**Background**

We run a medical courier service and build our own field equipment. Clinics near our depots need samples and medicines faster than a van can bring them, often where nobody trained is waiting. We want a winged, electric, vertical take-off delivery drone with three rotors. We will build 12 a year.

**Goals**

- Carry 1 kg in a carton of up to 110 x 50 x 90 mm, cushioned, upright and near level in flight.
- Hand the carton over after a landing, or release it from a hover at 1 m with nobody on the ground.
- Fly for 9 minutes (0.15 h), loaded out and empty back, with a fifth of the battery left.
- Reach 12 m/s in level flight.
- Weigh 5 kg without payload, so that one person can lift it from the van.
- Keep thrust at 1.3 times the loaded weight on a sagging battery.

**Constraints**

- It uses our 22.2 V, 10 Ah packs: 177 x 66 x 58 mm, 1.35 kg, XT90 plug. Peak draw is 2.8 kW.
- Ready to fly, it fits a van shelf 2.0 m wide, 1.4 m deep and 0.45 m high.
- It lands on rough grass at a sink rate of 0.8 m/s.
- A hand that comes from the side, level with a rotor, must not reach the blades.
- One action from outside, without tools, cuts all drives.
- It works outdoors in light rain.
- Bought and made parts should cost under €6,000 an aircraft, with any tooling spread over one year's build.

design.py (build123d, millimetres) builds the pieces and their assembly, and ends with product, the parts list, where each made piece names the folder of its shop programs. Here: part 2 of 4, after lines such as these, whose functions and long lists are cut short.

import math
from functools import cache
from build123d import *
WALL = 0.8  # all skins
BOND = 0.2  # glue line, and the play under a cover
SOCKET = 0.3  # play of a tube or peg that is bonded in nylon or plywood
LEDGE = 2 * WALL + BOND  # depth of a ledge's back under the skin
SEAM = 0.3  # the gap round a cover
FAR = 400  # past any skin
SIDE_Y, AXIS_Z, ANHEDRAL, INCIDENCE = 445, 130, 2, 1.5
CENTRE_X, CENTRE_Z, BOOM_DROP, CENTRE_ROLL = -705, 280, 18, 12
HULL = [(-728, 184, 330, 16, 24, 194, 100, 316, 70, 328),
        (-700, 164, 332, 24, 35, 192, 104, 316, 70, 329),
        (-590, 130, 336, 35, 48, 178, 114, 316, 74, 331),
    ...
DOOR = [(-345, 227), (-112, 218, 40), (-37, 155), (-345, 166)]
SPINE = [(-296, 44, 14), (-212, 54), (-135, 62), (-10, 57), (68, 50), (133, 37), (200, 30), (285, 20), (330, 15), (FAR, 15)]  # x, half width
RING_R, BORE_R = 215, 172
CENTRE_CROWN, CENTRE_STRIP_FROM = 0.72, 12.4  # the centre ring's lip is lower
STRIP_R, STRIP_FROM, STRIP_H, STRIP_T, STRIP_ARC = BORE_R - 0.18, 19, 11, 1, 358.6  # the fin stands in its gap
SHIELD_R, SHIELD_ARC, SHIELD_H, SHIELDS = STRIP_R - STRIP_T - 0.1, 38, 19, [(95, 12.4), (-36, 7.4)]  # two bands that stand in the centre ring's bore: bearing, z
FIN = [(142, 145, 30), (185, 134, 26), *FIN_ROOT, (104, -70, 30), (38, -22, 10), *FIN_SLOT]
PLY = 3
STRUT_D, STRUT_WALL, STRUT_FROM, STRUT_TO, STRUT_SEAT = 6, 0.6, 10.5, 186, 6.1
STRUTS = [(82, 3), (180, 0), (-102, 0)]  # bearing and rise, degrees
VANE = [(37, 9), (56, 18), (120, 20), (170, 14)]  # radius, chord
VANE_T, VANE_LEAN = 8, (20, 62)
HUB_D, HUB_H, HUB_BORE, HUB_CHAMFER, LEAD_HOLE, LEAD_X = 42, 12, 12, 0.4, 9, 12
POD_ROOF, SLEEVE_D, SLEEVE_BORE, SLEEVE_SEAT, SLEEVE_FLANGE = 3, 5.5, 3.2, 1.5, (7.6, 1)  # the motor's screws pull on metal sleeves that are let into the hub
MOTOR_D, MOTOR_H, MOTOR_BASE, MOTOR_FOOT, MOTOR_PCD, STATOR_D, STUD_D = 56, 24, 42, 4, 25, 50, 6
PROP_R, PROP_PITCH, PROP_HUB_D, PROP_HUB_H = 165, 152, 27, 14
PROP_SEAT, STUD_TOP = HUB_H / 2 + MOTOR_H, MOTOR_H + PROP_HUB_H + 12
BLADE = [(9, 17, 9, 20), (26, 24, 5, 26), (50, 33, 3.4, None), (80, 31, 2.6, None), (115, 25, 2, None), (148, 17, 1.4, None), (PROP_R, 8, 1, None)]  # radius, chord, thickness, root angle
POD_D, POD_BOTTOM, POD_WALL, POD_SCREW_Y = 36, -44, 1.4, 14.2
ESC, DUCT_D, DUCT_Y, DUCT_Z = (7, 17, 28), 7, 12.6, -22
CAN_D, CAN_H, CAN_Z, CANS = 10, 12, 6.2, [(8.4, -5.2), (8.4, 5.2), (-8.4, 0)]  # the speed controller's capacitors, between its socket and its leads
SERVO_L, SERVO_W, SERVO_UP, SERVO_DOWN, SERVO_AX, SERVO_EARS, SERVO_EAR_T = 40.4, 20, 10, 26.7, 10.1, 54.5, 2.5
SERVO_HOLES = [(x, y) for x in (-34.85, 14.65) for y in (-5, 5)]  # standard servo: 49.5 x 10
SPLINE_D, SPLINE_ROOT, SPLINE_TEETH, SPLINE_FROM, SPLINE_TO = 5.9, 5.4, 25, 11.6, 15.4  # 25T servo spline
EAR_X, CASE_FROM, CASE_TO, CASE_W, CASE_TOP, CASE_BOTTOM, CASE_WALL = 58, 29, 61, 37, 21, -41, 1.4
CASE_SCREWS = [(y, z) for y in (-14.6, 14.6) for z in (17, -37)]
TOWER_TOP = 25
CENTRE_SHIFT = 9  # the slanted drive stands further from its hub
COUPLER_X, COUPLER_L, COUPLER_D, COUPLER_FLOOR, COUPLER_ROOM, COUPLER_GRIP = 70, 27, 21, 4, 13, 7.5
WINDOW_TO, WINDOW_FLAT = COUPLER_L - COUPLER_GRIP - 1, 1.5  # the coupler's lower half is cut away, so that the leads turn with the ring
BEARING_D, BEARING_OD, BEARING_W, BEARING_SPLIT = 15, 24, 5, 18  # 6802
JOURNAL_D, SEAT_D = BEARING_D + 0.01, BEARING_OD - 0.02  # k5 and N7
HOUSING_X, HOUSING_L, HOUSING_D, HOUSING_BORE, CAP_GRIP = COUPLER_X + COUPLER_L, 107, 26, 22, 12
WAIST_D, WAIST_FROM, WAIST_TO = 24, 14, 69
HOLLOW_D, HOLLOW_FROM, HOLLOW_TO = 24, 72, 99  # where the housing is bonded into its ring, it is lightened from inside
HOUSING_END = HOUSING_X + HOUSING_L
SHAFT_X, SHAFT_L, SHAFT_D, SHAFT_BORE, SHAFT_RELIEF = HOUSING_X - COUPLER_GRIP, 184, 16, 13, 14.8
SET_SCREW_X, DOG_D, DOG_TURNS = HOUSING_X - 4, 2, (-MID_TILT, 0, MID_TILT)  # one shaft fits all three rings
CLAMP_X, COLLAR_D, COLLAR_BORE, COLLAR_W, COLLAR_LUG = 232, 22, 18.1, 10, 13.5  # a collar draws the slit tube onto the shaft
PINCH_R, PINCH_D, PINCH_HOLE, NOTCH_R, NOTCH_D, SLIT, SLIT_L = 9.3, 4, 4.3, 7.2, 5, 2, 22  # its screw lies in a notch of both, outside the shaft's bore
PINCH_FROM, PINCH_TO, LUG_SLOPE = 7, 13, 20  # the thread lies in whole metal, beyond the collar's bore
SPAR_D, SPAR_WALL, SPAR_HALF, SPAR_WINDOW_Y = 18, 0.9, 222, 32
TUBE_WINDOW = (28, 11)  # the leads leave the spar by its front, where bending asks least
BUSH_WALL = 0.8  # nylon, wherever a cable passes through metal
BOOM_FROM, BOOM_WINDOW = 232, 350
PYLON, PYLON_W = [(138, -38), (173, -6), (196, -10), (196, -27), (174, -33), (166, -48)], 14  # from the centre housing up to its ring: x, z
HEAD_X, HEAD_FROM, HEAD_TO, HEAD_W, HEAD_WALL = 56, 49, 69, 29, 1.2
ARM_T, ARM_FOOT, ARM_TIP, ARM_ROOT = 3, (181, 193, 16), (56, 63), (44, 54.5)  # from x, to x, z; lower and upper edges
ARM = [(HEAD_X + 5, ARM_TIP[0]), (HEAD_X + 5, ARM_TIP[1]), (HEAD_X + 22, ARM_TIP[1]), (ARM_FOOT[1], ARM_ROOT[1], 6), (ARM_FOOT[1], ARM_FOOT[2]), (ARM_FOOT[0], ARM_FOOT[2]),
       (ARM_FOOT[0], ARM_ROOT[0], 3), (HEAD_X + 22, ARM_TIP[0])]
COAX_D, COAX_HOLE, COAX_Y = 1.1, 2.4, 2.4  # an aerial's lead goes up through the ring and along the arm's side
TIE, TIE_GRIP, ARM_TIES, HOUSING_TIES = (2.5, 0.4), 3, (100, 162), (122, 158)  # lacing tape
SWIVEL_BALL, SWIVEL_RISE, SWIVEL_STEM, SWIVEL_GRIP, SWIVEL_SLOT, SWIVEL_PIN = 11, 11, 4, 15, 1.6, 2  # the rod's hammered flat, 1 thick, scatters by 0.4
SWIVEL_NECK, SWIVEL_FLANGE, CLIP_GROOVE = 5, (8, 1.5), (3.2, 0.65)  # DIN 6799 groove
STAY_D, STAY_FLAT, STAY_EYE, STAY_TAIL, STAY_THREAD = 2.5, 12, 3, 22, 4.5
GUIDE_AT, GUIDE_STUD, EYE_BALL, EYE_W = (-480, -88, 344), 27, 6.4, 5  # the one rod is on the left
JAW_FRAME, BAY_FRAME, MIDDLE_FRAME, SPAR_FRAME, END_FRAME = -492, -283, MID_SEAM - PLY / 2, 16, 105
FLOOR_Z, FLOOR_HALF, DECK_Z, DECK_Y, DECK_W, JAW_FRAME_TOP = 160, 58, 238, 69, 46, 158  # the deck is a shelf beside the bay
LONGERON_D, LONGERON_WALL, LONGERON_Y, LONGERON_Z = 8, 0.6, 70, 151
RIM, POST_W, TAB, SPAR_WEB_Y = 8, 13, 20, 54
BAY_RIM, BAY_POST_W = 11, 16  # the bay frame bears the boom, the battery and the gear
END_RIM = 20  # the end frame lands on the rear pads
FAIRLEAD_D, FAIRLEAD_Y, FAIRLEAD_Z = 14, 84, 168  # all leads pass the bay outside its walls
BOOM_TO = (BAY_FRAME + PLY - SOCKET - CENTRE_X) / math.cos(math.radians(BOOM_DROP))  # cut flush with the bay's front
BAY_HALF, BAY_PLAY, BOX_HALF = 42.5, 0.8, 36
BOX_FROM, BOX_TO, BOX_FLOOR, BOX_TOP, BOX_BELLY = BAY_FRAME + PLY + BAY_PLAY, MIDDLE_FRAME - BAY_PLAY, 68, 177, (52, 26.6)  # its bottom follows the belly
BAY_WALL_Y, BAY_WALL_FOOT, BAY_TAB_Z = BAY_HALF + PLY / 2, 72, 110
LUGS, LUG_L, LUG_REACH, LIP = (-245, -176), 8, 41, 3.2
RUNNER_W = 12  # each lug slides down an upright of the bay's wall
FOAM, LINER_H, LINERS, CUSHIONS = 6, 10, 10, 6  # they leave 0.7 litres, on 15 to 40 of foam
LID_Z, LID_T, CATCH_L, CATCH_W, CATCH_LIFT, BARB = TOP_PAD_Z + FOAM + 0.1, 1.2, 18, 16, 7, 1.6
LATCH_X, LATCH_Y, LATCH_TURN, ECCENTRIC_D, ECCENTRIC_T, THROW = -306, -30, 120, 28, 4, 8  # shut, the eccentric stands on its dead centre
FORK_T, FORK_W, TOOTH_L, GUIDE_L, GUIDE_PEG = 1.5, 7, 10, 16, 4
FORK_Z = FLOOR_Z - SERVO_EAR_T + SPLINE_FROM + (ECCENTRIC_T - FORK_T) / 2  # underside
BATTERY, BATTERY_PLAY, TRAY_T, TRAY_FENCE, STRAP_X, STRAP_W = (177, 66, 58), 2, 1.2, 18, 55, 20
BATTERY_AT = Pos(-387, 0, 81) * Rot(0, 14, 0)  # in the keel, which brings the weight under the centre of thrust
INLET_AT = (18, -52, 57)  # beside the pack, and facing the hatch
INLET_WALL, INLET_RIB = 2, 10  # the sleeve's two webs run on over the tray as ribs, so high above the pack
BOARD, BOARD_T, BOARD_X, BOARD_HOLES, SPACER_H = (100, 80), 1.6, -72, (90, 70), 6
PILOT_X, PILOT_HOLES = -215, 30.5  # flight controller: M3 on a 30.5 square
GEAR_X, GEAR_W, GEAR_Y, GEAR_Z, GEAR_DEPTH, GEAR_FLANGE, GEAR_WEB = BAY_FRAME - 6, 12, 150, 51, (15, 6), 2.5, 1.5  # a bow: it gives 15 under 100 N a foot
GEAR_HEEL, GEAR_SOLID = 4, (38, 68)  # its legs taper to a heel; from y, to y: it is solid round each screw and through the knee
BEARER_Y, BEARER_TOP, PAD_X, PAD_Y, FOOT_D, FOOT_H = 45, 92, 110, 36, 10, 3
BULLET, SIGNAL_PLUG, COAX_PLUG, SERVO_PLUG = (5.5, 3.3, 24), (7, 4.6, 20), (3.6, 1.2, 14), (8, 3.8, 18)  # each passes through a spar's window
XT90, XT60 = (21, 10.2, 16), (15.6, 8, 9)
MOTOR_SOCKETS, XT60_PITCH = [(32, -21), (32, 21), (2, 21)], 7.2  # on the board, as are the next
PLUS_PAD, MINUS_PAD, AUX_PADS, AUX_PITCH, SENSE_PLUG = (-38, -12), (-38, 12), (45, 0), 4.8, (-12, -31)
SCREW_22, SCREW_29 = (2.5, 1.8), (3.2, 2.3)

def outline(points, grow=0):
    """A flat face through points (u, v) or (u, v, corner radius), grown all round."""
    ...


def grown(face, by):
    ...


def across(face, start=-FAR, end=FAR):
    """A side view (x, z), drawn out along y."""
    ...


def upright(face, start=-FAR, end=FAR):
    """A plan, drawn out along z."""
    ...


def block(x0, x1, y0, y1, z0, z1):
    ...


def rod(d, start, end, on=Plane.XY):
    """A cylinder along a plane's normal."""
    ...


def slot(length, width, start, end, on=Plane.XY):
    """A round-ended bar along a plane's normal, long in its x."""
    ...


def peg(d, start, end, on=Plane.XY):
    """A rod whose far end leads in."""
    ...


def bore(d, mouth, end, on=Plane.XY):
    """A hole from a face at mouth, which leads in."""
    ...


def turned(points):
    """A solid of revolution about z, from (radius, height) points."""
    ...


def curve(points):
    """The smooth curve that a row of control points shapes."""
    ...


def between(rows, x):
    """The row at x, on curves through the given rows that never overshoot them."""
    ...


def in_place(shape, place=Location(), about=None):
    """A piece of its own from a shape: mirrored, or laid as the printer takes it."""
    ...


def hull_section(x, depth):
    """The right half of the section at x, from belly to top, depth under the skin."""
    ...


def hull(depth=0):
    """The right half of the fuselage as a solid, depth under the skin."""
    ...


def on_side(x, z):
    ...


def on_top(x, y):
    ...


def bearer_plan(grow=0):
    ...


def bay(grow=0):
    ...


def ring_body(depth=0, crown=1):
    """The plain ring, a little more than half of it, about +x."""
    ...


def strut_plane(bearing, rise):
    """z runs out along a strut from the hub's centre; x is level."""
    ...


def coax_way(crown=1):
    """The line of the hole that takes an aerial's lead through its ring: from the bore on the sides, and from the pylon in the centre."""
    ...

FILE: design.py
def band(radius, height, arc):
    with BuildPart() as strip:
        with BuildSketch(Plane.XZ):
            with Locations((radius, 0)):
                Rectangle(STRIP_T, height, align=(Align.MAX, Align.MIN))
        revolve(axis=Axis.Z, revolution_arc=arc)
    return strip.part


def make_wear_strip():
    return band(STRIP_R, STRIP_H, STRIP_ARC)


def make_bore_shield():
    return band(SHIELD_R, SHIELD_H, SHIELD_ARC)


def make_fin():
    with BuildPart() as fin:
        extrude(outline(FIN), PLY)
    return fin.part


def make_vane():
    with BuildPart() as vane:
        for rows, depth, mode in ((VANE, 0, Mode.ADD), (VANE[1:], 1, Mode.SUBTRACT)):
            for r, chord in rows:
                with BuildSketch(Plane.XY.offset(r)):
                    Ellipse(chord / 2 - depth, VANE_T / 2 - depth)
            loft(ruled=True, mode=mode)
        add(rod(STRUT_D + SOCKET, 0, BORE_R), mode=Mode.SUBTRACT)
    return vane.part


# ---------------------------------------------------------------- rotor and tilt drive

def motor_holes():
    return [Vector(MOTOR_PCD / 2, 0).rotate(Axis.Z, 45 + 90 * k) for k in range(4)]


def struts_of(hand):
    return [(hand * bearing, rise) for bearing, rise in STRUTS]


def strut_grooves(hand, width):
    return [slot(HUB_H + width, width, 0, HUB_D, Plane(strut_plane(*strut).location * Pos(0, HUB_H / 2) * Rot(0, 0, 90))) for strut in struts_of(hand)]


def hub(hand):
    with BuildPart() as plate:
        Cylinder(HUB_D / 2, HUB_H)
        chamfer(plate.edges().filter_by(GeomType.CIRCLE), HUB_CHAMFER)
        Hole(HUB_BORE / 2)
        with Locations(*motor_holes()):
            Hole(3.4 / 2)
            with Locations((0, 0, -HUB_H / 2)):
                Cylinder((SLEEVE_D + 0.1) / 2, 2 * SLEEVE_SEAT, mode=Mode.SUBTRACT)
        with Locations((LEAD_X, 0)):
            Hole(LEAD_HOLE / 2)
        add(strut_grooves(hand, STRUT_SEAT), mode=Mode.SUBTRACT)
    return plate.part


def strut_keeper(hand):
    """Fills the three grooves above their struts, and the motor's base shuts it in."""
    with BuildPart() as keeper:
        add(strut_grooves(hand, STRUT_SEAT - SOCKET))
        add(rod(HUB_BORE - SOCKET, 0, HUB_H))
        add(rod(HUB_D - 1, 1.6, HUB_H / 2), mode=Mode.INTERSECT)
        add([rod(STRUT_SEAT, 0, HUB_D, strut_plane(*strut)) for strut in struts_of(hand)], mode=Mode.SUBTRACT)
        Hole(HUB_BORE / 2 - 2)
    return keeper.part


def make_strut_keeper_left():
    return strut_keeper(1)


def make_strut_keeper_right():
    return strut_keeper(-1)


def make_motor_sleeve():
    (flange, thick), length = SLEEVE_FLANGE, POD_ROOF + SLEEVE_SEAT
    with BuildPart() as sleeve:
        add(turned([(0, -thick), (flange / 2, -thick), (flange / 2, 0), (SLEEVE_D / 2, 0), (SLEEVE_D / 2, length - 0.2), (SLEEVE_D / 2 - 0.2, length), (0, length)]))
        Hole(SLEEVE_BORE / 2)
    return sleeve.part


def make_hub_left():
    return hub(1)


def make_hub_right():
    return hub(-1)


def tube(d, wall, length):
    with BuildPart() as piece:
        with BuildSketch():
            Circle(d / 2)
            Circle(d / 2 - wall, mode=Mode.SUBTRACT)
        extrude(amount=length)
    return piece.part


def make_strut():
    return tube(STRUT_D, STRUT_WALL, STRUT_TO - STRUT_FROM)


def case_section(x, depth=0):
    """The servo case across the tilt axis."""
    return Plane.YZ.offset(x) * outline([(way * CASE_W / 2, z, 4) for way, z in ((-1, CASE_BOTTOM), (1, CASE_BOTTOM), (1, CASE_TOP), (-1, CASE_TOP))], -depth)


def along_x(d, start, end, y=0, z=0):
    return rod(d, start, end, Plane((0, y, z), z_dir=(1, 0, 0)))


def nacelle(drop, shift):
    """The speed controller's pod under the hub, and the servo's case beside it. With its eight screws out and the servo unplugged, it slides 8 back and drops out."""
    drive, top = Rot(0, drop, 0) * Pos(shift, 0, 0), -HUB_H / 2
    roof = top - POD_ROOF
    with BuildPart() as room:
        extrude(case_section(CASE_FROM + CASE_WALL, CASE_WALL), CASE_TO, dir=(1, 0, 0))
        add([along_x(7, EAR_X - 9, CASE_TO, y, z) for y, z in CASE_SCREWS], mode=Mode.SUBTRACT)
        add([block(EAR_X - 10, EAR_X, -9, 9, SERVO_AX + 0.4, 30), block(EAR_X - 10, EAR_X, -9, 9, -50, SERVO_AX - SERVO_L - 0.4)], mode=Mode.SUBTRACT)
        add([*[along_x(SCREW_29[1], EAR_X - 9, CASE_TO + 1, y, z) for y, z in CASE_SCREWS], *[along_x(SCREW_29[1], EAR_X - 9, CASE_TO, y, z) for z, y in SERVO_HOLES]])
    with BuildPart() as case:
        extrude(case_section(CASE_FROM), CASE_TO - CASE_FROM, dir=(1, 0, 0))
        fillet(case.faces().sort_by(Axis.X)[0].edges(), 1.5)
    with BuildPart() as tower:
        with BuildSketch(Plane.XY.offset(TOWER_TOP)):
            with Locations((HEAD_X - 6 + shift * 2 / 3, 0)):
                RectangleRounded(18 + shift, HEAD_W, 4)
        extrude(amount=-10 - 2 * shift)
        if shift:
            add(block(HEAD_X - 12, HEAD_X + 11, -HEAD_W / 2 + 2, HEAD_W / 2 - 2, -FAR, TOWER_TOP - CASE_WALL), mode=Mode.SUBTRACT)
    with BuildPart() as body:
        add([rod(POD_D, POD_BOTTOM, top), tower.part, case.part.moved(drive), block(0, 42, -12, 12, -38, top - 0.3)])
        add([along_x(DUCT_D + 2.2, 6, 38, way * DUCT_Y, DUCT_Z) for way in (1, -1)])  # the cables pass on both sides of the servo
        if shift:
            add(rod(8, -10, 10, Plane((HEAD_X - 4, 0, 0))), mode=Mode.SUBTRACT)  # empties the tower
        add([room.part.moved(drive), rod(POD_D - 2 * POD_WALL, POD_BOTTOM - 1, roof), block(0, 44, -12 + POD_WALL, 12 - POD_WALL, -38 + POD_WALL, roof)], mode=Mode.SUBTRACT)
        add([along_x(DUCT_D, 7.2, 40, way * DUCT_Y, DUCT_Z) for way in (1, -1)], mode=Mode.SUBTRACT)
        add([rod(6, POD_BOTTOM, POD_BOTTOM + 10, Plane((0, way * POD_SCREW_Y, 0))) for way in (1, -1)])
        add([rod(SCREW_22[1], POD_BOTTOM, POD_BOTTOM + 11, Plane((0, way * POD_SCREW_Y, 0))) for way in (1, -1)], mode=Mode.SUBTRACT)
        add([rod(HUB_BORE, roof, 0), rod(LEAD_HOLE - BOND - 2 * BUSH_WALL, roof, 0, Plane((LEAD_X, 0, 0))), *[rod(SLEEVE_D + BOND, roof, 0, Plane(p)) for p in motor_holes()]],
            mode=Mode.SUBTRACT)
        add([block(15, 20, -1.5, 1.5, -30, -15).rotate(Axis.Z, a) for a in range(99, 270, 27)], mode=Mode.SUBTRACT)  # cooling slots
    return body.part


def make_side_nacelle():
    return nacelle(ANHEDRAL, 0)


def make_centre_nacelle():
    return nacelle(BOOM_DROP, CENTRE_SHIFT)


def make_pod_cap():
    with BuildPart() as cap:
        add(rod(POD_D, -1.6, 0))
        chamfer(cap.edges().group_by(Axis.Z)[0], 0.5)
        with BuildSketch():
            Rectangle(ESC[0] + 2.4, ESC[1] + 2.4)
            Rectangle(ESC[0] + BOND, ESC[1] + BOND, mode=Mode.SUBTRACT)
        extrude(amount=6)
        with Locations((0, POD_SCREW_Y), (0, -POD_SCREW_Y)):
            Hole(SCREW_22[0] / 2)
        with Locations((10.5, 0), (-10.5, 0)):
            Hole(4)
    return cap.part


def make_servo_cap():
    """Closes the servo's case, and holds the tilt housing in line with the spline."""
    neck = HOUSING_D + 3.6

    def hood(depth, start, end):
        round_end = Plane.YZ.offset(end) * outline([(a * neck / 2, b * neck / 2, neck / 2 - 1) for a, b in ((-1, -1), (1, -1), (1, 1), (-1, 1))], -depth)
        return Solid.make_loft([f.outer_wire() for f in (case_section(start, depth), case_section(COUPLER_X + 6 - depth / 2, depth), round_end)], ruled=True)

    with BuildPart() as cap:
        add([hood(0, CASE_TO, HOUSING_X + 1), along_x(neck - 0.4, HOUSING_X, HOUSING_X + CAP_GRIP)])
        add(hood(CASE_WALL + 0.3, CASE_TO - 1, HOUSING_X - 1.4).cut(*[along_x(9, CASE_TO - 2, HOUSING_X, y, z) for y, z in CASE_SCREWS]), mode=Mode.SUBTRACT)
        add([bore(HOUSING_D + SOCKET, HOUSING_X + CAP_GRIP, HOUSING_X, Plane.YZ), along_x(BEARING_OD + 0.4, HOUSING_X - 3, FAR),
             rod(COAX_HOLE + 2, 0, FAR, Plane((COUPLER_X + 2, 0, 0)))], mode=Mode.SUBTRACT)
        add(rod(3, -CASE_W, CASE_W, Plane((SET_SCREW_X, 0, 0), z_dir=(0, 1, 0))), mode=Mode.SUBTRACT)  # for the set screws' key
        add(block(CASE_TO - 1, CASE_TO + 5.5, -7, 7, CASE_BOTTOM - 1, CASE_BOTTOM + 5), mode=Mode.SUBTRACT)  # drains, and lets the spline out
        add([part for y, z in CASE_SCREWS for part in (along_x(SCREW_29[0], CASE_TO - 1, HOUSING_X, y, z), along_x(6.4, CASE_TO + 2.5, FAR, y, z),
                                                       block(CASE_TO + 2.5, FAR, y - 5 * (y < 0), y + 5 * (y > 0), z - 3.1, z + 3.1),
                                                       block(CASE_TO + 2.5, FAR, y - 3.1 - 2 * (y < 0), y + 3.1 + 2 * (y > 0), z - 5 * (z < 0), z + 5 * (z > 0)))],
                                                       mode=Mode.SUBTRACT)
    return cap.part


def spline_points(grow=0):
    return [tuple(Vector((SPLINE_ROOT if k % 2 else SPLINE_D) / 2 + grow, 0).rotate(Axis.Z, 180 * k / SPLINE_TEETH))[:2] for k in range(2 * SPLINE_TEETH)]


def make_coupler():
    """Sits on the fixed shaft and takes the servo's spline; the leads swing round in its open half."""
    r, grip = COUPLER_D / 2, COUPLER_L - COUPLER_GRIP
    with BuildPart() as coupler:
        add(turned([(0, 0), (r - 1, 0), (r, 1), (r, COUPLER_L - 1.7), (BEARING_SPLIT / 2 - 0.2, COUPLER_L), (BEARING_D / 2 + 0.3, COUPLER_L),
                    (BEARING_D / 2 + 0.02, COUPLER_L - 0.3), (BEARING_D / 2 + 0.02, grip), (COUPLER_ROOM / 2, grip), (COUPLER_ROOM / 2, COUPLER_FLOOR), (0, COUPLER_FLOOR)]))
        extrude(outline(spline_points(0.02)), COUPLER_FLOOR, mode=Mode.SUBTRACT)
        add([block(-r - 1, WINDOW_FLAT, -r - 1, r + 1, COUPLER_FLOOR, WINDOW_TO), rod(3, -r, r, Plane((0, 0, SET_SCREW_X - COUPLER_X), z_dir=(0, 1, 0)))], mode=Mode.SUBTRACT)
    return coupler.part


def make_hub_bush():
    with BuildPart() as sleeve:
        add(peg(LEAD_HOLE - BOND, HUB_H - 0.6, 0))
        Hole((LEAD_HOLE - BOND) / 2 - BUSH_WALL)
    return sleeve.part


def tube_window(z, grow=0):
    """In the +x side of a tube that runs along z."""
    return slot(TUBE_WINDOW[0] + 2 * grow, TUBE_WINDOW[1] + 2 * grow, 0, SPAR_D, Plane((0, 0, z), x_dir=(0, 0, 1), z_dir=(1, 0, 0)))


def make_window_bush():
    """Lines a window of the spar or the boom, and lies on the tube with its rim."""
    with BuildPart() as sleeve:
        add(tube_window(0, 1.2) - rod(SPAR_D + BOND, -FAR, FAR))
        add(tube_window(0, -BOND / 2) - rod(SPAR_D - 2 * SPAR_WALL, -FAR, FAR))
        add(rod(SPAR_D + BOND + 2.4, -FAR, FAR), mode=Mode.INTERSECT)
        add(tube_window(0, -BOND / 2 - BUSH_WALL), mode=Mode.SUBTRACT)
    return sleeve.part


def notch(z):
    return rod(NOTCH_D, -SPAR_D, SPAR_D, Plane((NOTCH_R + NOTCH_D / 2, 0, z), z_dir=(0, 1, 0)))


def clamp_end(end, z):
    """The slit from a tube's end, and the notch at z for the collar's screw."""
    return [slot(2 * SLIT_L, SLIT, 0, SPAR_D, Plane((0, 0, end), x_dir=(0, 0, 1), z_dir=(1, 0, 0))), notch(z)]


def lug_slope(grow=0):
    """From the top of the collar's lug down to where it runs into the ring."""
    x, y, _ = Vector(0, COLLAR_D / 2 + grow).rotate(Axis.Z, LUG_SLOPE)
    return [(x + (PINCH_TO + grow - y) / math.tan(math.radians(LUG_SLOPE)), PINCH_TO + grow), (x, y)]


def make_collar():
    """The screw's head lies on its -y side."""
    r, screw_axis = COLLAR_D / 2, Plane((PINCH_R, 0, 0), z_dir=(0, 1, 0))
    with BuildPart() as collar:
        with BuildSketch():
            Circle(r)
            add(outline([(0, -r), (COLLAR_LUG, -r, 1), (COLLAR_LUG, PINCH_TO, 1), *lug_slope()]))
            Circle(COLLAR_BORE / 2, mode=Mode.SUBTRACT)
        extrude(amount=COLLAR_W / 2, both=True)
        add([rod(PINCH_D, 0, PINCH_TO, screw_axis), rod(PINCH_HOLE, -r, PINCH_FROM, screw_axis), block(0, FAR, -SLIT / 2, SLIT / 2, -FAR, FAR)], mode=Mode.SUBTRACT)
    return collar.part


def make_tilt_housing():
    seat, r = SEAT_D / 2, HOUSING_D / 2
    end = [(HOUSING_BORE / 2, BEARING_W), (seat, BEARING_W), (seat, 0.3), (seat + 0.3, 0), (r - 0.3, 0), (r, 0.3)]
    with BuildPart() as housing:
        waist = [(r, WAIST_FROM), (WAIST_D / 2, WAIST_FROM + 2), (WAIST_D / 2, WAIST_TO - 2), (r, WAIST_TO)]
        hollow = [(HOUSING_BORE / 2, HOLLOW_TO), (HOLLOW_D / 2, HOLLOW_TO), (HOLLOW_D / 2, HOLLOW_FROM), (HOUSING_BORE / 2, HOLLOW_FROM)]
        add(turned([*end, *waist, *[(a, HOUSING_L - b) for a, b in end[::-1]], *hollow]))
    return housing.part


def make_tilt_shaft():
    shoulder, r = HOUSING_END - SHAFT_X, SHAFT_D / 2
    near, far = COUPLER_GRIP + BEARING_W + 0.5, shoulder - BEARING_W - 0.5
    relief = [(JOURNAL_D / 2, near), (SHAFT_RELIEF / 2, near + 1), (SHAFT_RELIEF / 2, far - 1), (JOURNAL_D / 2, far)]
    with BuildPart() as shaft:
        add(turned([(SHAFT_BORE / 2 + 0.2, 0), (JOURNAL_D / 2 - 0.3, 0), (JOURNAL_D / 2, 0.3), *relief, (JOURNAL_D / 2, shoulder), (r, shoulder), (r, SHAFT_L - 0.5),
                    (r - 0.5, SHAFT_L), (SHAFT_BORE / 2, SHAFT_L), (SHAFT_BORE / 2, 0.35)]))
        dog_hole = rod(DOG_D, -r, r, Plane((0, 0, SET_SCREW_X - SHAFT_X), z_dir=(0, 1, 0)))
        add([*[dog_hole.rotate(Axis.Z, turn) for turn in DOG_TURNS], notch(CLAMP_X - SHAFT_X)], mode=Mode.SUBTRACT)
    return shaft.part


def make_spar():
    with BuildPart() as spar:
        add(tube(SPAR_D, SPAR_WALL, 2 * SPAR_HALF))
        for way in (1, -1):
            add([*clamp_end(SPAR_HALF * (1 + way), SPAR_HALF + way * (SIDE_Y - CLAMP_X)), tube_window(SPAR_HALF + way * SPAR_WINDOW_Y)], mode=Mode.SUBTRACT)
    return spar.part


def make_boom():
    with BuildPart() as boom:
        add(tube(SPAR_D, SPAR_WALL, BOOM_TO - BOOM_FROM + SPAR_D))
        split(bisect_by=Plane(Pos(0, 0, BOOM_TO - BOOM_FROM) * Rot(0, BOOM_DROP, 0)), keep=Keep.BOTTOM)
        add([*clamp_end(0, CLAMP_X + CENTRE_SHIFT - BOOM_FROM), tube_window(BOOM_WINDOW - BOOM_FROM)], mode=Mode.SUBTRACT)
    return boom.part


def make_boom_fairing():
    """Round the centre housing. Its pylon is bonded under the ring, which so has a fourth support, right at the link arm."""
    rows = [(116, 29, 29, 0), (130, 32, 38, -3), (158, 32, 40, -4), (172, 29, 30, 0)]  # x, width, height, middle
    from_ring = Pos(-CENTRE_SHIFT, 0, 0) * Rot(0, -BOOM_DROP, 0)

    def sleeve(depth, ends):
        return Solid.make_loft([(Plane.YZ.offset(x + step) * outline([(a * w / 2, z + b * h / 2, 12) for a, b in ((-1, -1), (1, -1), (1, 1), (-1, 1))],
                                                                     -depth)).outer_wire() for (x, w, h, z), step in zip(rows, (ends, 0, 0, -ends))], ruled=True)

    def pylon(depth):
        return (across(outline(PYLON, -depth), depth - PYLON_W / 2, PYLON_W / 2 - depth) - ring_body(-BOND - depth, CENTRE_CROWN)).moved(from_ring)

    with BuildPart() as fairing:
        add([sleeve(0, 0), pylon(0)])
        add([sleeve(1.1, 5), pylon(1.3), along_x(HOUSING_D + SOCKET, 0, FAR)], mode=Mode.SUBTRACT)
        add([along_x(COAX_HOLE, 0, rows[1][0], z=HOUSING_D / 2 - 0.4), rod(COAX_HOLE + 1, 0, 20, coax_way(CENTRE_CROWN)).moved(from_ring)], mode=Mode.SUBTRACT)
    return fairing.part


def on_arm(x):
    """On the arm's upper edge, with x along it."""
    (x0, z0), (x1, z1) = ARM[2], ARM[3][:2]
    return Pos(x, z0 + (z1 - z0) * (x - x0) / (x1 - x0)) * Rot(0, 0, math.degrees(math.atan2(z1 - z0, x1 - x0)))


def make_link_arm():
    with BuildPart() as arm:
        with BuildSketch():
            add(outline(ARM))
            with Locations(*[on_arm(x) * Pos(0, -TIE_GRIP - TIE[0] / 2) for x in ARM_TIES]):
                RectangleRounded(TIE[0] + 1.5, TIE[0], 0.5, mode=Mode.SUBTRACT)
        extrude(amount=ARM_T)
    return arm.part


def make_link_head():
    stem, fit = Plane((HEAD_X, 0, 0)), SEAM / 2
    socket = lambda by, end: block(ARM[0][0] - by, end, -ARM_T / 2 - by, ARM_T / 2 + by, ARM_TIP[0] - by, ARM_TIP[1] + by)
    with BuildPart() as room:
        with BuildSketch(Plane.XY.offset(HEAD_FROM)):
            with Locations((HEAD_X, 0)):
                RectangleRounded(HEAD_W - 2 * HEAD_WALL, HEAD_W - 2 * HEAD_WALL, 5 - HEAD_WALL)
        extrude(amount=HEAD_TO - HEAD_FROM - 2, taper=3)
        add([rod(SWIVEL_STEM + 5, HEAD_TO - SWIVEL_GRIP + 0.25, FAR, stem), socket(1.8, FAR), block(HEAD_X, FAR, -1, 1, ARM_TIP[0], FAR)], mode=Mode.SUBTRACT)
    with BuildPart() as head:
        with BuildSketch(Plane.XY.offset(HEAD_FROM)):
            with Locations((HEAD_X, 0)):
                RectangleRounded(HEAD_W, HEAD_W, 5)
        extrude(amount=HEAD_TO - HEAD_FROM, taper=3)
        fillet(head.edges().group_by(Axis.Z)[-1], 3)
        add([room.part, rod(SWIVEL_STEM + SOCKET, 0, FAR, stem), socket(fit, FAR), along_x(COAX_HOLE, HEAD_X + 10, FAR, 2 * COAX_Y, sum(ARM_TIP) / 2)], mode=Mode.SUBTRACT)
    return head.part


def make_swivel():
    r, groove = SWIVEL_STEM / 2, -SWIVEL_GRIP - 0.1
    with BuildPart() as swivel:
        add(turned([(0, groove - 2.4), (r - 0.3, groove - 2.4), (r, groove - 2.1), (r, groove - CLIP_GROOVE[1]), (CLIP_GROOVE[0] / 2, groove - CLIP_GROOVE[1]),
                    (CLIP_GROOVE[0] / 2, groove), (r, groove), (r, 0), (SWIVEL_FLANGE[0] / 2, 0), (SWIVEL_FLANGE[0] / 2, SWIVEL_FLANGE[1]),
                    (SWIVEL_NECK / 2, 2 * SWIVEL_FLANGE[1]), (SWIVEL_NECK / 2, SWIVEL_RISE), (0, SWIVEL_RISE)]))
        with Locations((0, 0, SWIVEL_RISE)):
            Sphere(SWIVEL_BALL / 2, rotation=(0, 0, 30))
        add([block(-9, 9, -SWIVEL_SLOT / 2, SWIVEL_SLOT / 2, SWIVEL_RISE - 4.2, 30), rod(SWIVEL_PIN, -9, 9, Plane((0, 0, SWIVEL_RISE), z_dir=(0, 1, 0)))], mode=Mode.SUBTRACT)
    return swivel.part


def stay_length():
    return STAY_EYE + round((SWIVEL_CENTRE - Vector(GUIDE_AT)).length) + STAY_TAIL


def make_stay():
    """The long rod: pinned at the ring, and sliding through its eye on the hood. A nut keeps it captive; it drives and stops nothing."""
    with BuildPart() as stay:
        with BuildSketch():
            Rectangle(0.4 * STAY_D, 1.96 * STAY_D)
        extrude(amount=STAY_FLAT)
        with BuildSketch(Plane.XY.offset(STAY_FLAT)):
            Rectangle(0.4 * STAY_D, 1.96 * STAY_D)
        with BuildSketch(Plane.XY.offset(STAY_FLAT + 1.2 * STAY_D)):
            Circle(STAY_D / 2)
        loft()
        add(rod(STAY_D, STAY_FLAT + 1.2 * STAY_D, stay_length()))
        add(rod(SWIVEL_PIN + 0.1, -2, 2, Plane((0, 0, STAY_EYE), z_dir=(1, 0, 0))), mode=Mode.SUBTRACT)
    return stay.part

# ---------------------------------------------------------------- inside the fuselage

def frame_rim(x):
    """The outline (y, z) that touches the skin from inside, in arcs."""
    skins = [max((hull(WALL + 0.12) & Face.make_rect(2 * FAR, 2 * FAR, Plane.YZ.offset(at))).edges(), key=lambda e: e.length) for at in (x, x + PLY)]
    middle, guide = Vector(0, sum(between(HULL, x)[:2]) / 2), hull_section(x, WALL).geom_adaptor()
    nearest = lambda edge, k: Vector(tuple(edge.closest_points(Vector(guide.Value(k / 4)))[0])[1:])
    points = [min((nearest(edge, k) for edge in skins), key=lambda p: (p - middle).length) for k in range(53)]
    points[0], points[-1] = Vector(0, points[0].Y), Vector(0, points[-1].Y)
    edges = []
    for way in (1, -1):
        side = [Vector(way * p.X, p.Y) for p in points]
        for a, b, c in zip(side[::2], side[1::2], side[2::2]):
            edges.append(Edge.make_three_point_arc(a, b, c) if (b - a).cross((c - a).normalized()).length > 0.04 else Edge.make_line(a, c))
    return grown(Face(Wire(edges)), 0)


def patch(u0, u1, v0, v1):
    return outline([(u0, v0), (u1, v0), (u1, v1), (u0, v1)])


def frame(x, top=FAR, bars=(), holes=(), ledges=False, rim=RIM):
    """A plywood frame: a rim, its bars, and their holes. Lies in (y, z)."""
    belly, crown, belly_y, chine_y, chine_z, shoulder_y, shoulder_z, top_y, top_z = between(HULL, x + PLY / 2)
    side = [(belly_y, belly, 30), (chine_y, chine_z, 40), (shoulder_y, shoulder_z, 40), (top_y - 6, top_z, 40)]
    with BuildSketch() as window:
        add(outline([*side, *[(-y, z, r) for y, z, r in side[::-1]]], -rim - 1.5))
        add([patch(-FAR, FAR, top - rim, FAR + 1), *bars], mode=Mode.SUBTRACT)
    with BuildPart() as plate:
        with BuildSketch():
            add(frame_rim(x))
            add([patch(-FAR, FAR, top, FAR + 1), window.sketch], mode=Mode.SUBTRACT)
            for on in (on_side(x, FLOOR_Z), on_side(x, between(DOOR[:2] + [(0, 214)], x)[0] - 1.5), on_top(x, between([p[:2] for p in SPINE], x)[0] - 1.5)) if ledges else ():
                for way in (1, -1):
                    add(Pos(way * on.origin.Y, on.origin.Z) * Rot(0, 0, way * math.degrees(math.atan2(-on.z_dir.Y, on.z_dir.Z))) * patch(-11, 11, -LEDGE - 1.2, 2),
                        mode=Mode.SUBTRACT)
            for hole in holes:
                add(hole, mode=Mode.SUBTRACT)
        extrude(amount=PLY)
    return plate.part


def disc(d, u, v):
    return Face(Wire.make_circle(d / 2, Plane((u, v, 0))))


def floor_bar():
    return patch(-FAR, FAR, LONGERON_Z - 9, FLOOR_Z)


def longeron_holes():
    return [disc(LONGERON_D + SOCKET, way * LONGERON_Y, LONGERON_Z) for way in (1, -1)]


def tab_slots(y, z):
    return [patch(way * y - PLY / 2 - 0.1, way * y + PLY / 2 + 0.1, z - TAB / 2 - 0.1, z + TAB / 2 + 0.1) for way in (1, -1)]


def posts(y, width):
    return [patch(way * y - width / 2, way * y + width / 2, 0, LONGERON_Z) for way in (1, -1)]


def bay_frame(x, bars=(), holes=(), rim=RIM, post=POST_W):
    eyes, fairleads = ([disc(d, way * FAIRLEAD_Y, FAIRLEAD_Z) for way in (1, -1)] for d in (FAIRLEAD_D + 10, FAIRLEAD_D))
    deck_slot = patch(DECK_Y - TAB / 2 - 0.1, DECK_Y + TAB / 2 + 0.1, DECK_Z - 0.1, DECK_Z + PLY + 0.1)
    return frame(x, FAR, [floor_bar(), patch(-FAR, FAR, DECK_Z - 4, DECK_Z + PLY + 4), *posts(BAY_WALL_Y, post), *eyes, *bars],
                 [*longeron_holes(), *tab_slots(BAY_WALL_Y, BAY_TAB_Z), *fairleads, deck_slot, *holes], True, rim)


def make_bay_frame():
    slope = math.radians(BOOM_DROP)
    z = CENTRE_Z - (BAY_FRAME + PLY / 2 - CENTRE_X) * math.tan(slope)
    with BuildSketch() as hole:
        with Locations((0, z)):
            SlotOverall((SPAR_D + SOCKET) / math.cos(slope) + PLY * math.tan(slope), SPAR_D + SOCKET, rotation=90)
    return bay_frame(BAY_FRAME, [disc(36, 0, z - 1), patch(-BAY_WALL_Y, BAY_WALL_Y, 0, BEARER_TOP - 12)], [hole.sketch.face()], BAY_RIM, BAY_POST_W)


def make_middle_frame():
    return bay_frame(MIDDLE_FRAME)


def make_spar_frame():
    return frame(SPAR_FRAME, 246, [floor_bar(), *posts(SPAR_WEB_Y, POST_W)], [*longeron_holes(), *tab_slots(SPAR_WEB_Y, AXIS_Z)])


def make_end_frame():
    return frame(END_FRAME, FLOOR_Z, [floor_bar()], longeron_holes(), rim=END_RIM)


def make_jaw_frame():
    with BuildPart() as plate:
        with BuildSketch():
            add(frame_rim(JAW_FRAME))
            add([patch(-FAR, FAR, JAW_FRAME_TOP, FAR), outline([(-32, 117, 6), (32, 117, 6), (42, 147, 6), (-42, 147, 6)])], mode=Mode.SUBTRACT)
        extrude(amount=PLY)
    return plate.part


def make_longeron():
    return tube(LONGERON_D, LONGERON_WALL, END_FRAME - BAY_FRAME + 2 * PLY + 1)


def make_bay_wall():
    start, end = BAY_FRAME + PLY, MIDDLE_FRAME
    jambs = [start + RIM, *[x + way * RUNNER_W / 2 for x in LUGS for way in (-1, 1)], end - RIM]
    with BuildPart() as wall:
        with BuildSketch():
            add([patch(start, end, BAY_WALL_FOOT, FLOOR_Z), patch(start - PLY, end + PLY, BAY_TAB_Z - TAB / 2, BAY_TAB_Z + TAB / 2)])
            for x0, x1 in zip(jambs[::2], jambs[1::2]):
                with Locations(((x0 + x1) / 2, (BAY_WALL_FOOT + FLOOR_Z) / 2)):
                    RectangleRounded(x1 - x0, FLOOR_Z - BAY_WALL_FOOT - 2 * RIM, 5, mode=Mode.SUBTRACT)
        extrude(amount=PLY)
    return wall.part


def make_spar_web():
    with BuildPart() as web:
        with BuildSketch():
            add([outline([(-18, AXIS_Z - 18, 14), (SPAR_FRAME, AXIS_Z - 26), (SPAR_FRAME, FLOOR_Z), (-18, FLOOR_Z)]),
                 patch(0, SPAR_FRAME + PLY, AXIS_Z - TAB / 2, AXIS_Z + TAB / 2)])
            add(disc(SPAR_D + SOCKET, 0, AXIS_Z), mode=Mode.SUBTRACT)
        extrude(amount=PLY)
    return web.part


def board_screws():
    return [(BOARD_X + a * BOARD_HOLES[0] / 2, b * BOARD_HOLES[1] / 2) for a in (-1, 1) for b in (-1, 1)]


def pilot_screws():
    return [(PILOT_X + a * PILOT_HOLES / 2, DECK_Y + b * PILOT_HOLES / 2) for a in (-1, 1) for b in (-1, 1)]


def latch_screws():
    return [(LATCH_X + x, LATCH_Y + y) for x, y in SERVO_HOLES]


def guide_places():
    """The fork's guides stand right beside its teeth, over the bay's walls; y points outward."""
    return [Pos(x, way * BAY_HALF, FLOOR_Z + PLY) * Rot(0, 0, 90 - 90 * way) for x in LUGS for way in (-1, 1)]


def make_floor():
    nose, (near, far) = BAY_FRAME - 9, (LATCH_Y - 22, LATCH_Y + 19)
    with BuildPart() as floor:
        with BuildSketch():
            add([patch(nose, END_FRAME + PLY, -FLOOR_HALF, FLOOR_HALF), outline([(LATCH_X - 42, near, 5), (nose, near), (nose, far), (LATCH_X - 42, far, 5)])])
            add([patch(BAY_FRAME + PLY, MIDDLE_FRAME, -BAY_HALF, BAY_HALF),
                 Pos(LATCH_X, LATCH_Y) * grown(patch(SERVO_AX - SERVO_L, SERVO_AX, -SERVO_W / 2, SERVO_W / 2), 0.25)], mode=Mode.SUBTRACT)
            with Locations(*board_screws(), *latch_screws()):
                Circle(3.4 / 2, mode=Mode.SUBTRACT)
            with Locations(*[place * Pos(0, FORK_W, -FLOOR_Z - PLY) for place in guide_places()]):
                Circle((GUIDE_PEG + BOND) / 2, mode=Mode.SUBTRACT)
            for x, y, length, width in ((BOARD_X, 0, 74, 84), (-6, 0, 34, 60), (62, -20, 64, 50)):  # cable ways, and lightening
                with Locations((x, y)):
                    RectangleRounded(length, width, 8, mode=Mode.SUBTRACT)
        extrude(amount=PLY)
    return floor.part


def make_deck():
    start, end = BAY_FRAME + PLY, MIDDLE_FRAME
    with BuildPart() as deck:
        with BuildSketch():
            add([patch(start, end, DECK_Y - DECK_W / 2, DECK_Y + DECK_W / 2), patch(start - PLY, end + PLY, DECK_Y - TAB / 2, DECK_Y + TAB / 2)])
            with Locations(*pilot_screws()):
                Circle(3.4 / 2, mode=Mode.SUBTRACT)
            with Locations((-168, DECK_Y)):
                RectangleRounded(40, DECK_W - 14, 6, mode=Mode.SUBTRACT)
        extrude(amount=PLY)
    return deck.part


def make_gear_bearer():
    """Bonded to the bay frame; the bow is screwed up against it."""
    with BuildPart() as bearer:
        extrude(Pos(0, 0, GEAR_Z) * bearer_plan(), BEARER_TOP - GEAR_Z)
        add([rod(5, GEAR_Z, GEAR_Z + 11, Plane((GEAR_X, BEARER_Y, 0))), upright(bearer_plan(-1.6), GEAR_Z + 13, FAR)], mode=Mode.SUBTRACT)
    return bearer.part


def make_gear_bow():
    """Both front legs as one spring of I-section. Lies in (y, z)."""
    root, tip = GEAR_DEPTH
    knee, sole = BEARER_Y + 14, FOOT_D / 2 + 1
    side = [(knee + 6, GEAR_Z, 30), (GEAR_Y + sole, FOOT_H + tip - 2, 2), (GEAR_Y + sole, FOOT_H), (GEAR_Y - sole, FOOT_H), (GEAR_Y - sole, FOOT_H + GEAR_HEEL),
            (knee + 2, GEAR_Z - root, 15)]
    bow = outline([*side, *[(-y, *rest) for y, *rest in side[::-1]]])
    web = [side[0], side[1][:2], *side[-2:]]
    screws = [Plane((way * BEARER_Y, GEAR_Z, GEAR_W / 2), z_dir=(0, -1, 0)) for way in (1, -1)]
    with BuildPart() as gear:
        extrude(bow, GEAR_W)
        for z in (0, (GEAR_W + GEAR_WEB) / 2):
            with BuildSketch(Plane.XY.offset(z)):
                add(outline([*web, *[(-y, *rest) for y, *rest in web[::-1]]], -GEAR_FLANGE))
                with GridLocations(sum(GEAR_SOLID), 0, 2, 1):
                    Rectangle(GEAR_SOLID[1] - GEAR_SOLID[0], FAR, mode=Mode.SUBTRACT)
            extrude(amount=(GEAR_W - GEAR_WEB) / 2, mode=Mode.SUBTRACT)
        add([rod(4.5, 0, root, on) for on in screws], mode=Mode.SUBTRACT)
    return gear.part


def make_battery_tray():
    """A channel from frame to frame; the pack is strapped up into it, between two stops. A sleeve at its side holds the inlet, and two ribs take the plug's push."""
    length, inside, top = BATTERY[0] / 2 + BATTERY_PLAY, BATTERY[1] / 2 + BATTERY_PLAY, BATTERY[2]
    start, end, (x, y, z) = JAW_FRAME + PLY, BAY_FRAME, INLET_AT
    with BuildPart() as tray:
        add(BATTERY_AT * block(-150, 150, -inside - TRAY_T, inside + TRAY_T, top - TRAY_FENCE, top + TRAY_T))
        add([BATTERY_AT * block(x0, x1, -inside, inside, 0, z1) for x0, x1, z1 in ((-151, -length - TRAY_T, FAR), (-length, length, top), (length + TRAY_T, 151, top))],
            mode=Mode.SUBTRACT)
        with BuildSketch(Plane(BATTERY_AT).offset(top)):
            RectangleRounded(2 * STRAP_X - STRAP_W - 4, 56, 8)
            with GridLocations(2 * length - 24, 0, 2, 1):
                RectangleRounded(16, 56, 6)
        extrude(amount=TRAY_T, mode=Mode.SUBTRACT)
        with BuildSketch(Plane(BATTERY_AT).offset(z)):
            add(patch(x - XT90[0] / 2 - INLET_WALL, x + XT90[0] / 2 + INLET_WALL, y - XT90[1] / 2 - INLET_WALL, -inside))
            add([patch(x - XT90[0] / 2, x + XT90[0] / 2, y + XT90[1] / 2 + INLET_WALL, -inside - TRAY_T), Pos(x, y) * keyed(XT90, SOCKET / 2)], mode=Mode.SUBTRACT)
        extrude(amount=2 - XT90[2])
        for way in (1, -1):
            with BuildSketch(Plane(BATTERY_AT * Plane.YZ.offset(x + way * (XT90[0] + INLET_WALL) / 2).location)):
                add(outline([(y - XT90[1] / 2, z), (-inside, z), (-inside, top), (inside + TRAY_T, top), (inside + TRAY_T, top + INLET_RIB / 2), (-inside, top + INLET_RIB, 10)]))
            extrude(amount=INLET_WALL / 2, both=True)
        add(block(start, end, -FAR, FAR, 0, JAW_FRAME_TOP + 4), mode=Mode.INTERSECT)
        add([block(start, start + 2, -inside - 6, inside + 6, JAW_FRAME_TOP - 16, JAW_FRAME_TOP),
             block(end - 1.6, end, -BAY_WALL_Y - 7, BAY_WALL_Y + 7, BEARER_TOP + 6, BEARER_TOP + 26)])
    return tray.part


def box_side(depth=0, corner=0):
    """The box's side view, depth inside it."""
    front, back = ((x + way * depth, z + 1.5 * depth, *[corner] * bool(corner)) for x, z, way in zip((BOX_FROM, BOX_TO), BOX_BELLY, (1, -1)))
    return outline([front, back, (back[0], FAR), (front[0], FAR)])


def box_body(depth, top):
    with BuildPart() as body:
        extrude(bay(-depth), top)
        add(across(box_side(depth)), mode=Mode.INTERSECT)
        chamfer(min(body.faces().filter_by(GeomType.PLANE), key=lambda f: f.normal_at().Z).edges(), 2.6 - depth / 2)  # leads into the bay
    return body.part


def make_payload_box():
    """Its bottom is the belly, and it hangs by four lugs. The lid slides in from aft, under two lips."""
    lip = BOX_HALF - LIP
    with BuildPart() as box:
        add(box_body(0, BOX_TOP))
        add([box_body(WALL, LID_Z + LID_T + BOND), upright(bay(-WALL) & patch(-FAR, 0, -lip, lip), LID_Z, FAR)], mode=Mode.SUBTRACT)
        add([block(BOX_TO - 6, 0, -lip, lip, LID_Z - SEAM, FAR), block(BOX_TO - 6, 0, WALL - BOX_HALF, BOX_HALF - WALL, LID_Z - SEAM, LID_Z + LID_T + BOND)], mode=Mode.SUBTRACT)
        lug = outline([(BOX_HALF - WALL / 2, FORK_Z + FORK_T), (LUG_REACH, FORK_Z + FORK_T), (LUG_REACH, BOX_TOP - 2), (BOX_HALF - WALL / 2, BOX_TOP)])
        for x in LUGS:
            for face in (lug, lug.mirror(Plane.YZ)):
                extrude(Plane.YZ.offset(x) * face, LUG_L / 2, both=True)
    return box.part


def make_foam_cushion():
    """Six of these side by side make the box's floor level, and take the fall."""
    with BuildPart() as cushion:
        extrude(box_side(WALL + 0.1, 5) & patch(-FAR, 0, 0, BOX_FLOOR), LINER_H)
    return cushion.part


def make_foam_liner():
    with BuildPart() as liner:
        extrude(bay(-WALL - 0.1), LINER_H)
        with BuildSketch():
            with Locations(((BOX_FROM + BOX_TO) / 2, 0)):
                RectangleRounded(BOX_TO - BOX_FROM - 2 * (WALL + FOAM), 2 * (BOX_HALF - WALL - FOAM), 4)
        extrude(amount=LINER_H, mode=Mode.SUBTRACT)
    return liner.part


def make_foam_pad():
    with BuildPart() as pad:
        extrude(bay(-WALL - 0.1) - patch(BOX_TO - FOAM - WALL, 0, -CATCH_W / 2, CATCH_W / 2), FOAM)
    return pad.part


def make_box_lid():
    """A barb on its tongue drops behind the box's aft wall; the box is carried by the lid's bridge."""
    end, grip = BOX_TO - WALL - 0.4, BOX_HALF - LIP - 1.5
    arch = [(-grip, 0), (grip, 0), (grip, 26, 9), (-grip, 26, 9)]
    with BuildPart() as lid:
        extrude(bay(-WALL - 0.4), LID_T)
        add([block(end - CATCH_L, 0, way * CATCH_W / 2 - 0.5, way * CATCH_W / 2 + 0.5, -1, FAR) for way in (1, -1)], mode=Mode.SUBTRACT)
        add(across(outline([(end - 6, 0.1), (end - 1, -BARB), (end, -BARB), (end, 7), (end - 6, 7), (end - 6, 5.6), (end - 1.6, 5.6), (end - 1.6, LID_T)]),
                   0.5 - CATCH_W / 2, CATCH_W / 2 - 0.5))
        with BuildSketch(Plane.YZ.offset((BOX_FROM + BOX_TO) / 2)):
            add(outline(arch))
            add(outline(arch, -2.5).fuse(patch(2.5 - grip, grip - 2.5, LID_T, 5)), mode=Mode.SUBTRACT)
        extrude(amount=4, both=True)
    return in_place(lid.part, Pos(0, 0, LID_Z))


def make_latch_bar():
    """A fork: a prong with two teeth on each side of the bay, and a yoke round the eccentric."""
    out, x = BAY_HALF + FORK_W, LATCH_X - THROW
    back, yoke = x + ECCENTRIC_D / 2 + 5, (x, LATCH_Y + THROW / 2)
    with BuildPart() as fork:
        with BuildSketch():
            add(outline([(back - FORK_W, -out, 3), (LUGS[1] + GUIDE_L / 2 + 2, -out, 1), (LUGS[1] + GUIDE_L / 2 + 2, out, 1), (back - FORK_W, out, 3)]))
            add(outline([(back, -BAY_HALF - BOND, 4), (0, -BAY_HALF - BOND), (0, BAY_HALF + BOND), (back, BAY_HALF + BOND, 4)]), mode=Mode.SUBTRACT)
            with Locations(*[(lug, way * (BOX_HALF + BAY_PLAY + out) / 2) for lug in LUGS for way in (1, -1)]):
                RectangleRounded(TOOTH_L, out - BOX_HALF - BAY_PLAY, 1)
            with Locations(yoke):
                SlotCenterToCenter(THROW + 1, ECCENTRIC_D + 10, rotation=90)
                SlotCenterToCenter(THROW + 1, ECCENTRIC_D + BOND, rotation=90, mode=Mode.SUBTRACT)
        extrude(amount=FORK_T)
    return fork.part


def make_latch_guide():
    low = FORK_Z - FLOOR_Z - PLY
    with BuildPart() as guide:
        add(block(-GUIDE_L / 2, GUIDE_L / 2, 0, FORK_W + 4, 0, low + FORK_T + 2.5))
        add([block(-FAR, FAR, -1, FORK_W + BOND, low, low + FORK_T + SEAM), block(-FAR, FAR, -1, 1.5, low, FAR)], mode=Mode.SUBTRACT)
        add(block(2 - GUIDE_L / 2, GUIDE_L / 2 - 2, 2, FAR, 1.5, low - 1.5), mode=Mode.SUBTRACT)
        add(peg(GUIDE_PEG, 0, -PLY, Plane((0, FORK_W, 0))))
    return guide.part


def make_eccentric():
    with BuildPart() as eccentric:
        with BuildSketch():
            with Locations((-THROW, 0)):
                Circle(ECCENTRIC_D / 2)
            add(outline(spline_points(0.02)), mode=Mode.SUBTRACT)
        extrude(amount=ECCENTRIC_T)
    return eccentric.part


def make_power_board():
    with BuildPart() as board:
        with BuildSketch():
            RectangleRounded(*BOARD, 3)
            with GridLocations(*BOARD_HOLES, 2, 2):
                Circle(3.2 / 2, mode=Mode.SUBTRACT)
            for spots, pitch, d in ((MOTOR_SOCKETS, XT60_PITCH, 4.5), ([AUX_PADS], AUX_PITCH, 1.6)):
                with Locations(*spots), GridLocations(0, pitch, 1, 2):
                    Circle(d / 2, mode=Mode.SUBTRACT)
            with Locations(PLUS_PAD, MINUS_PAD):
                Circle(4.4 / 2, mode=Mode.SUBTRACT)
        extrude(amount=BOARD_T)
    return board.part


# ---------------------------------------------------------------- bought parts

def make_motor_base():
    with BuildPart() as base:
        add([rod(MOTOR_BASE, 0, MOTOR_FOOT), rod(18, 0, MOTOR_H - 6)])
        with Locations(*motor_holes()):
            Hole(1.5)
        with PolarLocations(LEAD_X + 0.6, 4):
            Hole(3.5)
        Hole(5.1)
    return base.part


def make_motor_windings():
    with BuildPart() as stator:
        add([rod(STATOR_D, 6.5, 16.5), rod(STATOR_D - 4, MOTOR_FOOT + 0.6, 18.4)])
        Hole(9)
        with PolarLocations(STATOR_D * 0.42, 12, 15):
            Box(STATOR_D * 0.3, 2, 2 * MOTOR_H, mode=Mode.SUBTRACT)
    return stator.part


def make_motor_bell():
    r = MOTOR_D / 2
    with BuildPart() as bell:
        add(turned([(0, 0.5), (5, 0.5), (5, MOTOR_H - 4.5), (STATOR_D / 2 + 0.25, MOTOR_H - 5), (STATOR_D / 2 + 0.25, MOTOR_FOOT + 0.5), (r, MOTOR_FOOT + 0.5),
                    (r, MOTOR_H - 4.4), (r - 1, MOTOR_H - 3.4), (20, MOTOR_H - 3.4), (17, MOTOR_H), (STUD_D / 2, MOTOR_H), (STUD_D / 2, STUD_TOP), (0, STUD_TOP)]))
        with BuildSketch(Plane.XY.offset(MOTOR_H - 5.5)):
            with PolarLocations(22.4, 7):
                SlotOverall(12, 3.6, rotation=90)
        extrude(amount=4, mode=Mode.SUBTRACT)
    return bell.part


def propeller(hand):
    sections = []
    for r, chord, thick, root in BLADE:
        angle = root or math.degrees(math.atan(PROP_PITCH / (2 * math.pi * r)))
        foil = [(0.45, 0), (0.45, 0.5), (0.2, 0.75), (-0.2, 0.55), (-0.55, 0.12)], [(-0.55, 0.12), (-0.3, -0.15), (0.15, -0.3), (0.45, -0.45), (0.45, 0)]
        sections.append(Wire([curve([Vector(r, hand * u * chord, v * thick).rotate(Axis.X, hand * angle) + Vector(0, 0, PROP_HUB_H / 2 - 0.5) for u, v in side])
                              for side in foil]))
    blade = Solid.make_loft(sections)
    with BuildPart() as prop:
        add(turned([(0, 0), (PROP_HUB_D / 2 + 2, 0), (PROP_HUB_D / 2, 4), (PROP_HUB_D / 2, PROP_HUB_H - 2), (PROP_HUB_D / 2 - 2, PROP_HUB_H), (0, PROP_HUB_H)]))
        add([blade, blade.rotate(Axis.Z, 180)])
        Hole(STUD_D / 2 + 0.05)
    return prop.part


def make_propeller_ccw():
    return propeller(1)


def make_propeller_cw():
    return propeller(-1)


def make_speed_controller():
    """Three polymer capacitors on its input, each for 35 V, 4 A of ripple and 125 C, keep the switching current out of the long supply leads."""
    with BuildPart() as controller:
        add(module(*ESC))
        with BuildSketch(Plane.XY.offset(CAN_Z)):
            with Locations(*CANS):
                Circle(CAN_D / 2)
        extrude(amount=CAN_H)
    return controller.part


def make_servo_case():
    middle = SERVO_AX - SERVO_L / 2
    with BuildPart() as case:
        add(block(SERVO_AX - SERVO_L, SERVO_AX, -SERVO_W / 2, SERVO_W / 2, -SERVO_DOWN, SERVO_UP))
        fillet(case.edges().filter_by(Axis.Z), 1)
        with BuildSketch():
            with Locations((middle, 0)):
                RectangleRounded(SERVO_EARS, SERVO_W, 1.6)
            with Locations(*SERVO_HOLES):
                Circle(1.7, mode=Mode.SUBTRACT)  # the eyelets' bore
        extrude(amount=SERVO_EAR_T)
        add(rod(13, SERVO_UP, SPLINE_FROM - 0.2))
        add(rod(SPLINE_D + 0.4, SERVO_UP - 2, SPLINE_FROM), mode=Mode.SUBTRACT)
    return case.part


def make_servo_output():
    with BuildPart() as output:
        add(rod(SPLINE_D + 0.3, SERVO_UP - 2, SPLINE_FROM))
        extrude(Pos(0, 0, SPLINE_FROM) * outline(spline_points()), SPLINE_TO - SPLINE_FROM)
        add(rod(3, SPLINE_TO - 6, SPLINE_TO), mode=Mode.SUBTRACT)
    return output.part


def washer(outside, bore, height):
    return tube(outside, (outside - bore) / 2, height)


def screw(d, length, head_d, head_h, socket=0, pointed=False):
    """Origin under the head. socket: across the flats; 0 is a cross recess."""
    tip = (0.8 * d, 0.1 * d) if pointed else (0.12 * d, 0.38 * d)
    with BuildPart() as piece:
        add(turned([(0, -length), (tip[1], -length), (d / 2, tip[0] - length), (d / 2, 0), (head_d / 2, 0), (head_d / 2, head_h * (0.9 if head_h >= d else 0.45)),
                    (head_d * (0.45 if head_h >= d else 0.3), head_h), (0, head_h)]))
        with BuildSketch(Plane.XY.offset(head_h)):
            if socket:
                RegularPolygon(socket / 2, 6, major_radius=False)
            else:
                Rectangle(d, 0.22 * d)
                Rectangle(0.22 * d, d)
        extrude(amount=-0.55 * head_h, mode=Mode.SUBTRACT)
    return piece.part


def nut(d, flats, height, collar=0):
    with BuildPart() as piece:
        with BuildSketch():
            RegularPolygon(flats / 2, 6, major_radius=False)
        extrude(amount=height)
        if collar:
            add(rod(0.95 * flats, height, height + collar))
        add(rod(d, 0, height + collar), mode=Mode.SUBTRACT)
    return piece.part


def make_set_screw():
    with BuildPart() as piece:
        add(turned([(0, -4), (DOG_D / 2 - 0.02, -4), (DOG_D / 2 - 0.02, -3), (1.5, -3), (1.5, 0), (0, 0)]))
        with BuildSketch():
            RegularPolygon(0.75, 6, major_radius=False)
        extrude(amount=-1.5, mode=Mode.SUBTRACT)
    return piece.part


def make_clip():
    with BuildPart() as clip:
        add(washer(7, CLIP_GROOVE[0], 0.6))
        add(block(0, 5, -1.35, 1.35, 0, 1), mode=Mode.SUBTRACT)
    return clip.part


def make_eye_body():
    with BuildPart() as eye:
        Cylinder(4.8, 3.4)
        fillet(eye.edges().filter_by(GeomType.CIRCLE), 0.8)
        add(along_x(3, -GUIDE_STUD + 1.5, -4))
        Sphere(EYE_BALL / 2 + 0.03, mode=Mode.SUBTRACT)
    return eye.part


def make_eye_ball():
    with BuildPart() as ball:
        Sphere(EYE_BALL / 2)
        Box(10, 10, EYE_W, mode=Mode.INTERSECT)
        Hole(STAY_D / 2 + 0.05)
    return ball.part


def make_whip_aerial():
    with BuildPart() as aerial:
        add(turned([(0, -SWIVEL_GRIP), (SWIVEL_STEM / 2, -SWIVEL_GRIP), (SWIVEL_STEM / 2, 0), (4, 0), (4, 1.5), (2.5, 3), (2.5, SWIVEL_RISE + 3), (0.7, SWIVEL_RISE + 9),
                    (0.6, 42), (0, 42)]))
        with Locations((0, 0, SWIVEL_RISE)):
            Sphere(SWIVEL_BALL / 2)
    return aerial.part


def module(length, width, height, r=1.5):
    """A cased unit, standing on z = 0."""
    with BuildPart() as case:
        with BuildSketch():
            RectangleRounded(length, width, r)
        extrude(amount=height)
    return case.part


def make_battery():
    with BuildPart() as pack:
        Box(*BATTERY, align=(Align.CENTER, Align.CENTER, Align.MIN))
        fillet(pack.edges().filter_by(Axis.X), 5)
    return pack.part


def make_strap():
    with BuildPart() as strap:
        half, top, fence = BATTERY[1] / 2, BATTERY[2], BATTERY[1] / 2 + BATTERY_PLAY + TRAY_T
        side = [(half, 0, 5), (half, top - TRAY_FENCE - 14), (fence, top - TRAY_FENCE), (fence, top + TRAY_T)]
        loop = outline([*side, *[(-u, *rest) for u, *rest in side[::-1]]])
        extrude(grown(loop, 0.8) - loop, STRAP_W / 2, both=True)
    return strap.part


def lacing(loop):
    with BuildPart() as tie:
        extrude(grown(loop, TIE[1]) - loop, TIE[0] / 2, both=True)
    return tie.part


def make_arm_tie():
    return lacing(outline([(-ARM_T / 2, -TIE_GRIP), (ARM_T / 2, -TIE_GRIP), (ARM_T / 2 + COAX_D + 0.3, -TIE_GRIP / 2), (ARM_T / 2, 0), (-ARM_T / 2, 0)]))


def make_housing_tie():
    r, peak = WAIST_D / 2, WAIST_D / 2 + COAX_D + 0.1
    flank = Vector(0, r).rotate(Axis.Z, -math.degrees(math.acos(r / peak)) - 3)
    over = Wire.make_polygon([(-flank.X, flank.Y), (-0.6, peak), (0.6, peak), flank], close=False)
    return lacing(grown(Face(Wire([Edge.make_three_point_arc(flank, (0, -r), (-flank.X, flank.Y)), *over.edges()])), 0))


def make_flight_controller():
    with BuildPart() as unit:
        add([module(38, 38, BOARD_T, 3), module(22, 34, 7)])
        with GridLocations(PILOT_HOLES, PILOT_HOLES, 2, 2):
            Hole(1.6)
    return unit.part


def socket(size):
    """A keyed power socket: two of its corners are cut off, and so are the plug's."""
    with BuildPart() as body:
        extrude(keyed(size), size[2])
        extrude(Pos(0, 0, size[2] - 6) * keyed(size, -1), 6, mode=Mode.SUBTRACT)
    return body.part


def keyed(size, grow=0):
    a, b = size[0] / 2, size[1] / 2
    return outline([(-a, -b), (a - 2.5, -b), (a, 2.5 - b), (a, b - 2.5), (a - 2.5, b), (-a, b)], grow)


def plug(size):
    with BuildPart() as body:
        extrude(keyed(size), 8)
        extrude(keyed(size, -0.98), -6)
    return body.part


def make_servo_plug():
    with BuildPart() as pair:
        add(module(*SERVO_PLUG, 0.5))
        Hole(1.3)
    return pair.part


def make_rangefinder():
    with BuildPart() as unit:
        add([rod(15.8, 0, 4), Pos(0, 0, 2.4) * module(26, 22, 12)])
        add(rod(11, 0, 0.8), mode=Mode.SUBTRACT)
    return unit.part


# ---------------------------------------------------------------- places; units are counted left, right, centre

LEFT_SHAFT, RIGHT_SHAFT = (Pos(0, way * SIDE_Y, AXIS_Z) * Rot(0, 0, -90 * way) for way in (-1, 1))
LEFT_AXIS, RIGHT_AXIS = LEFT_SHAFT * Rot(INCIDENCE, 0, 0), RIGHT_SHAFT * Rot(-INCIDENCE, 0, 0)
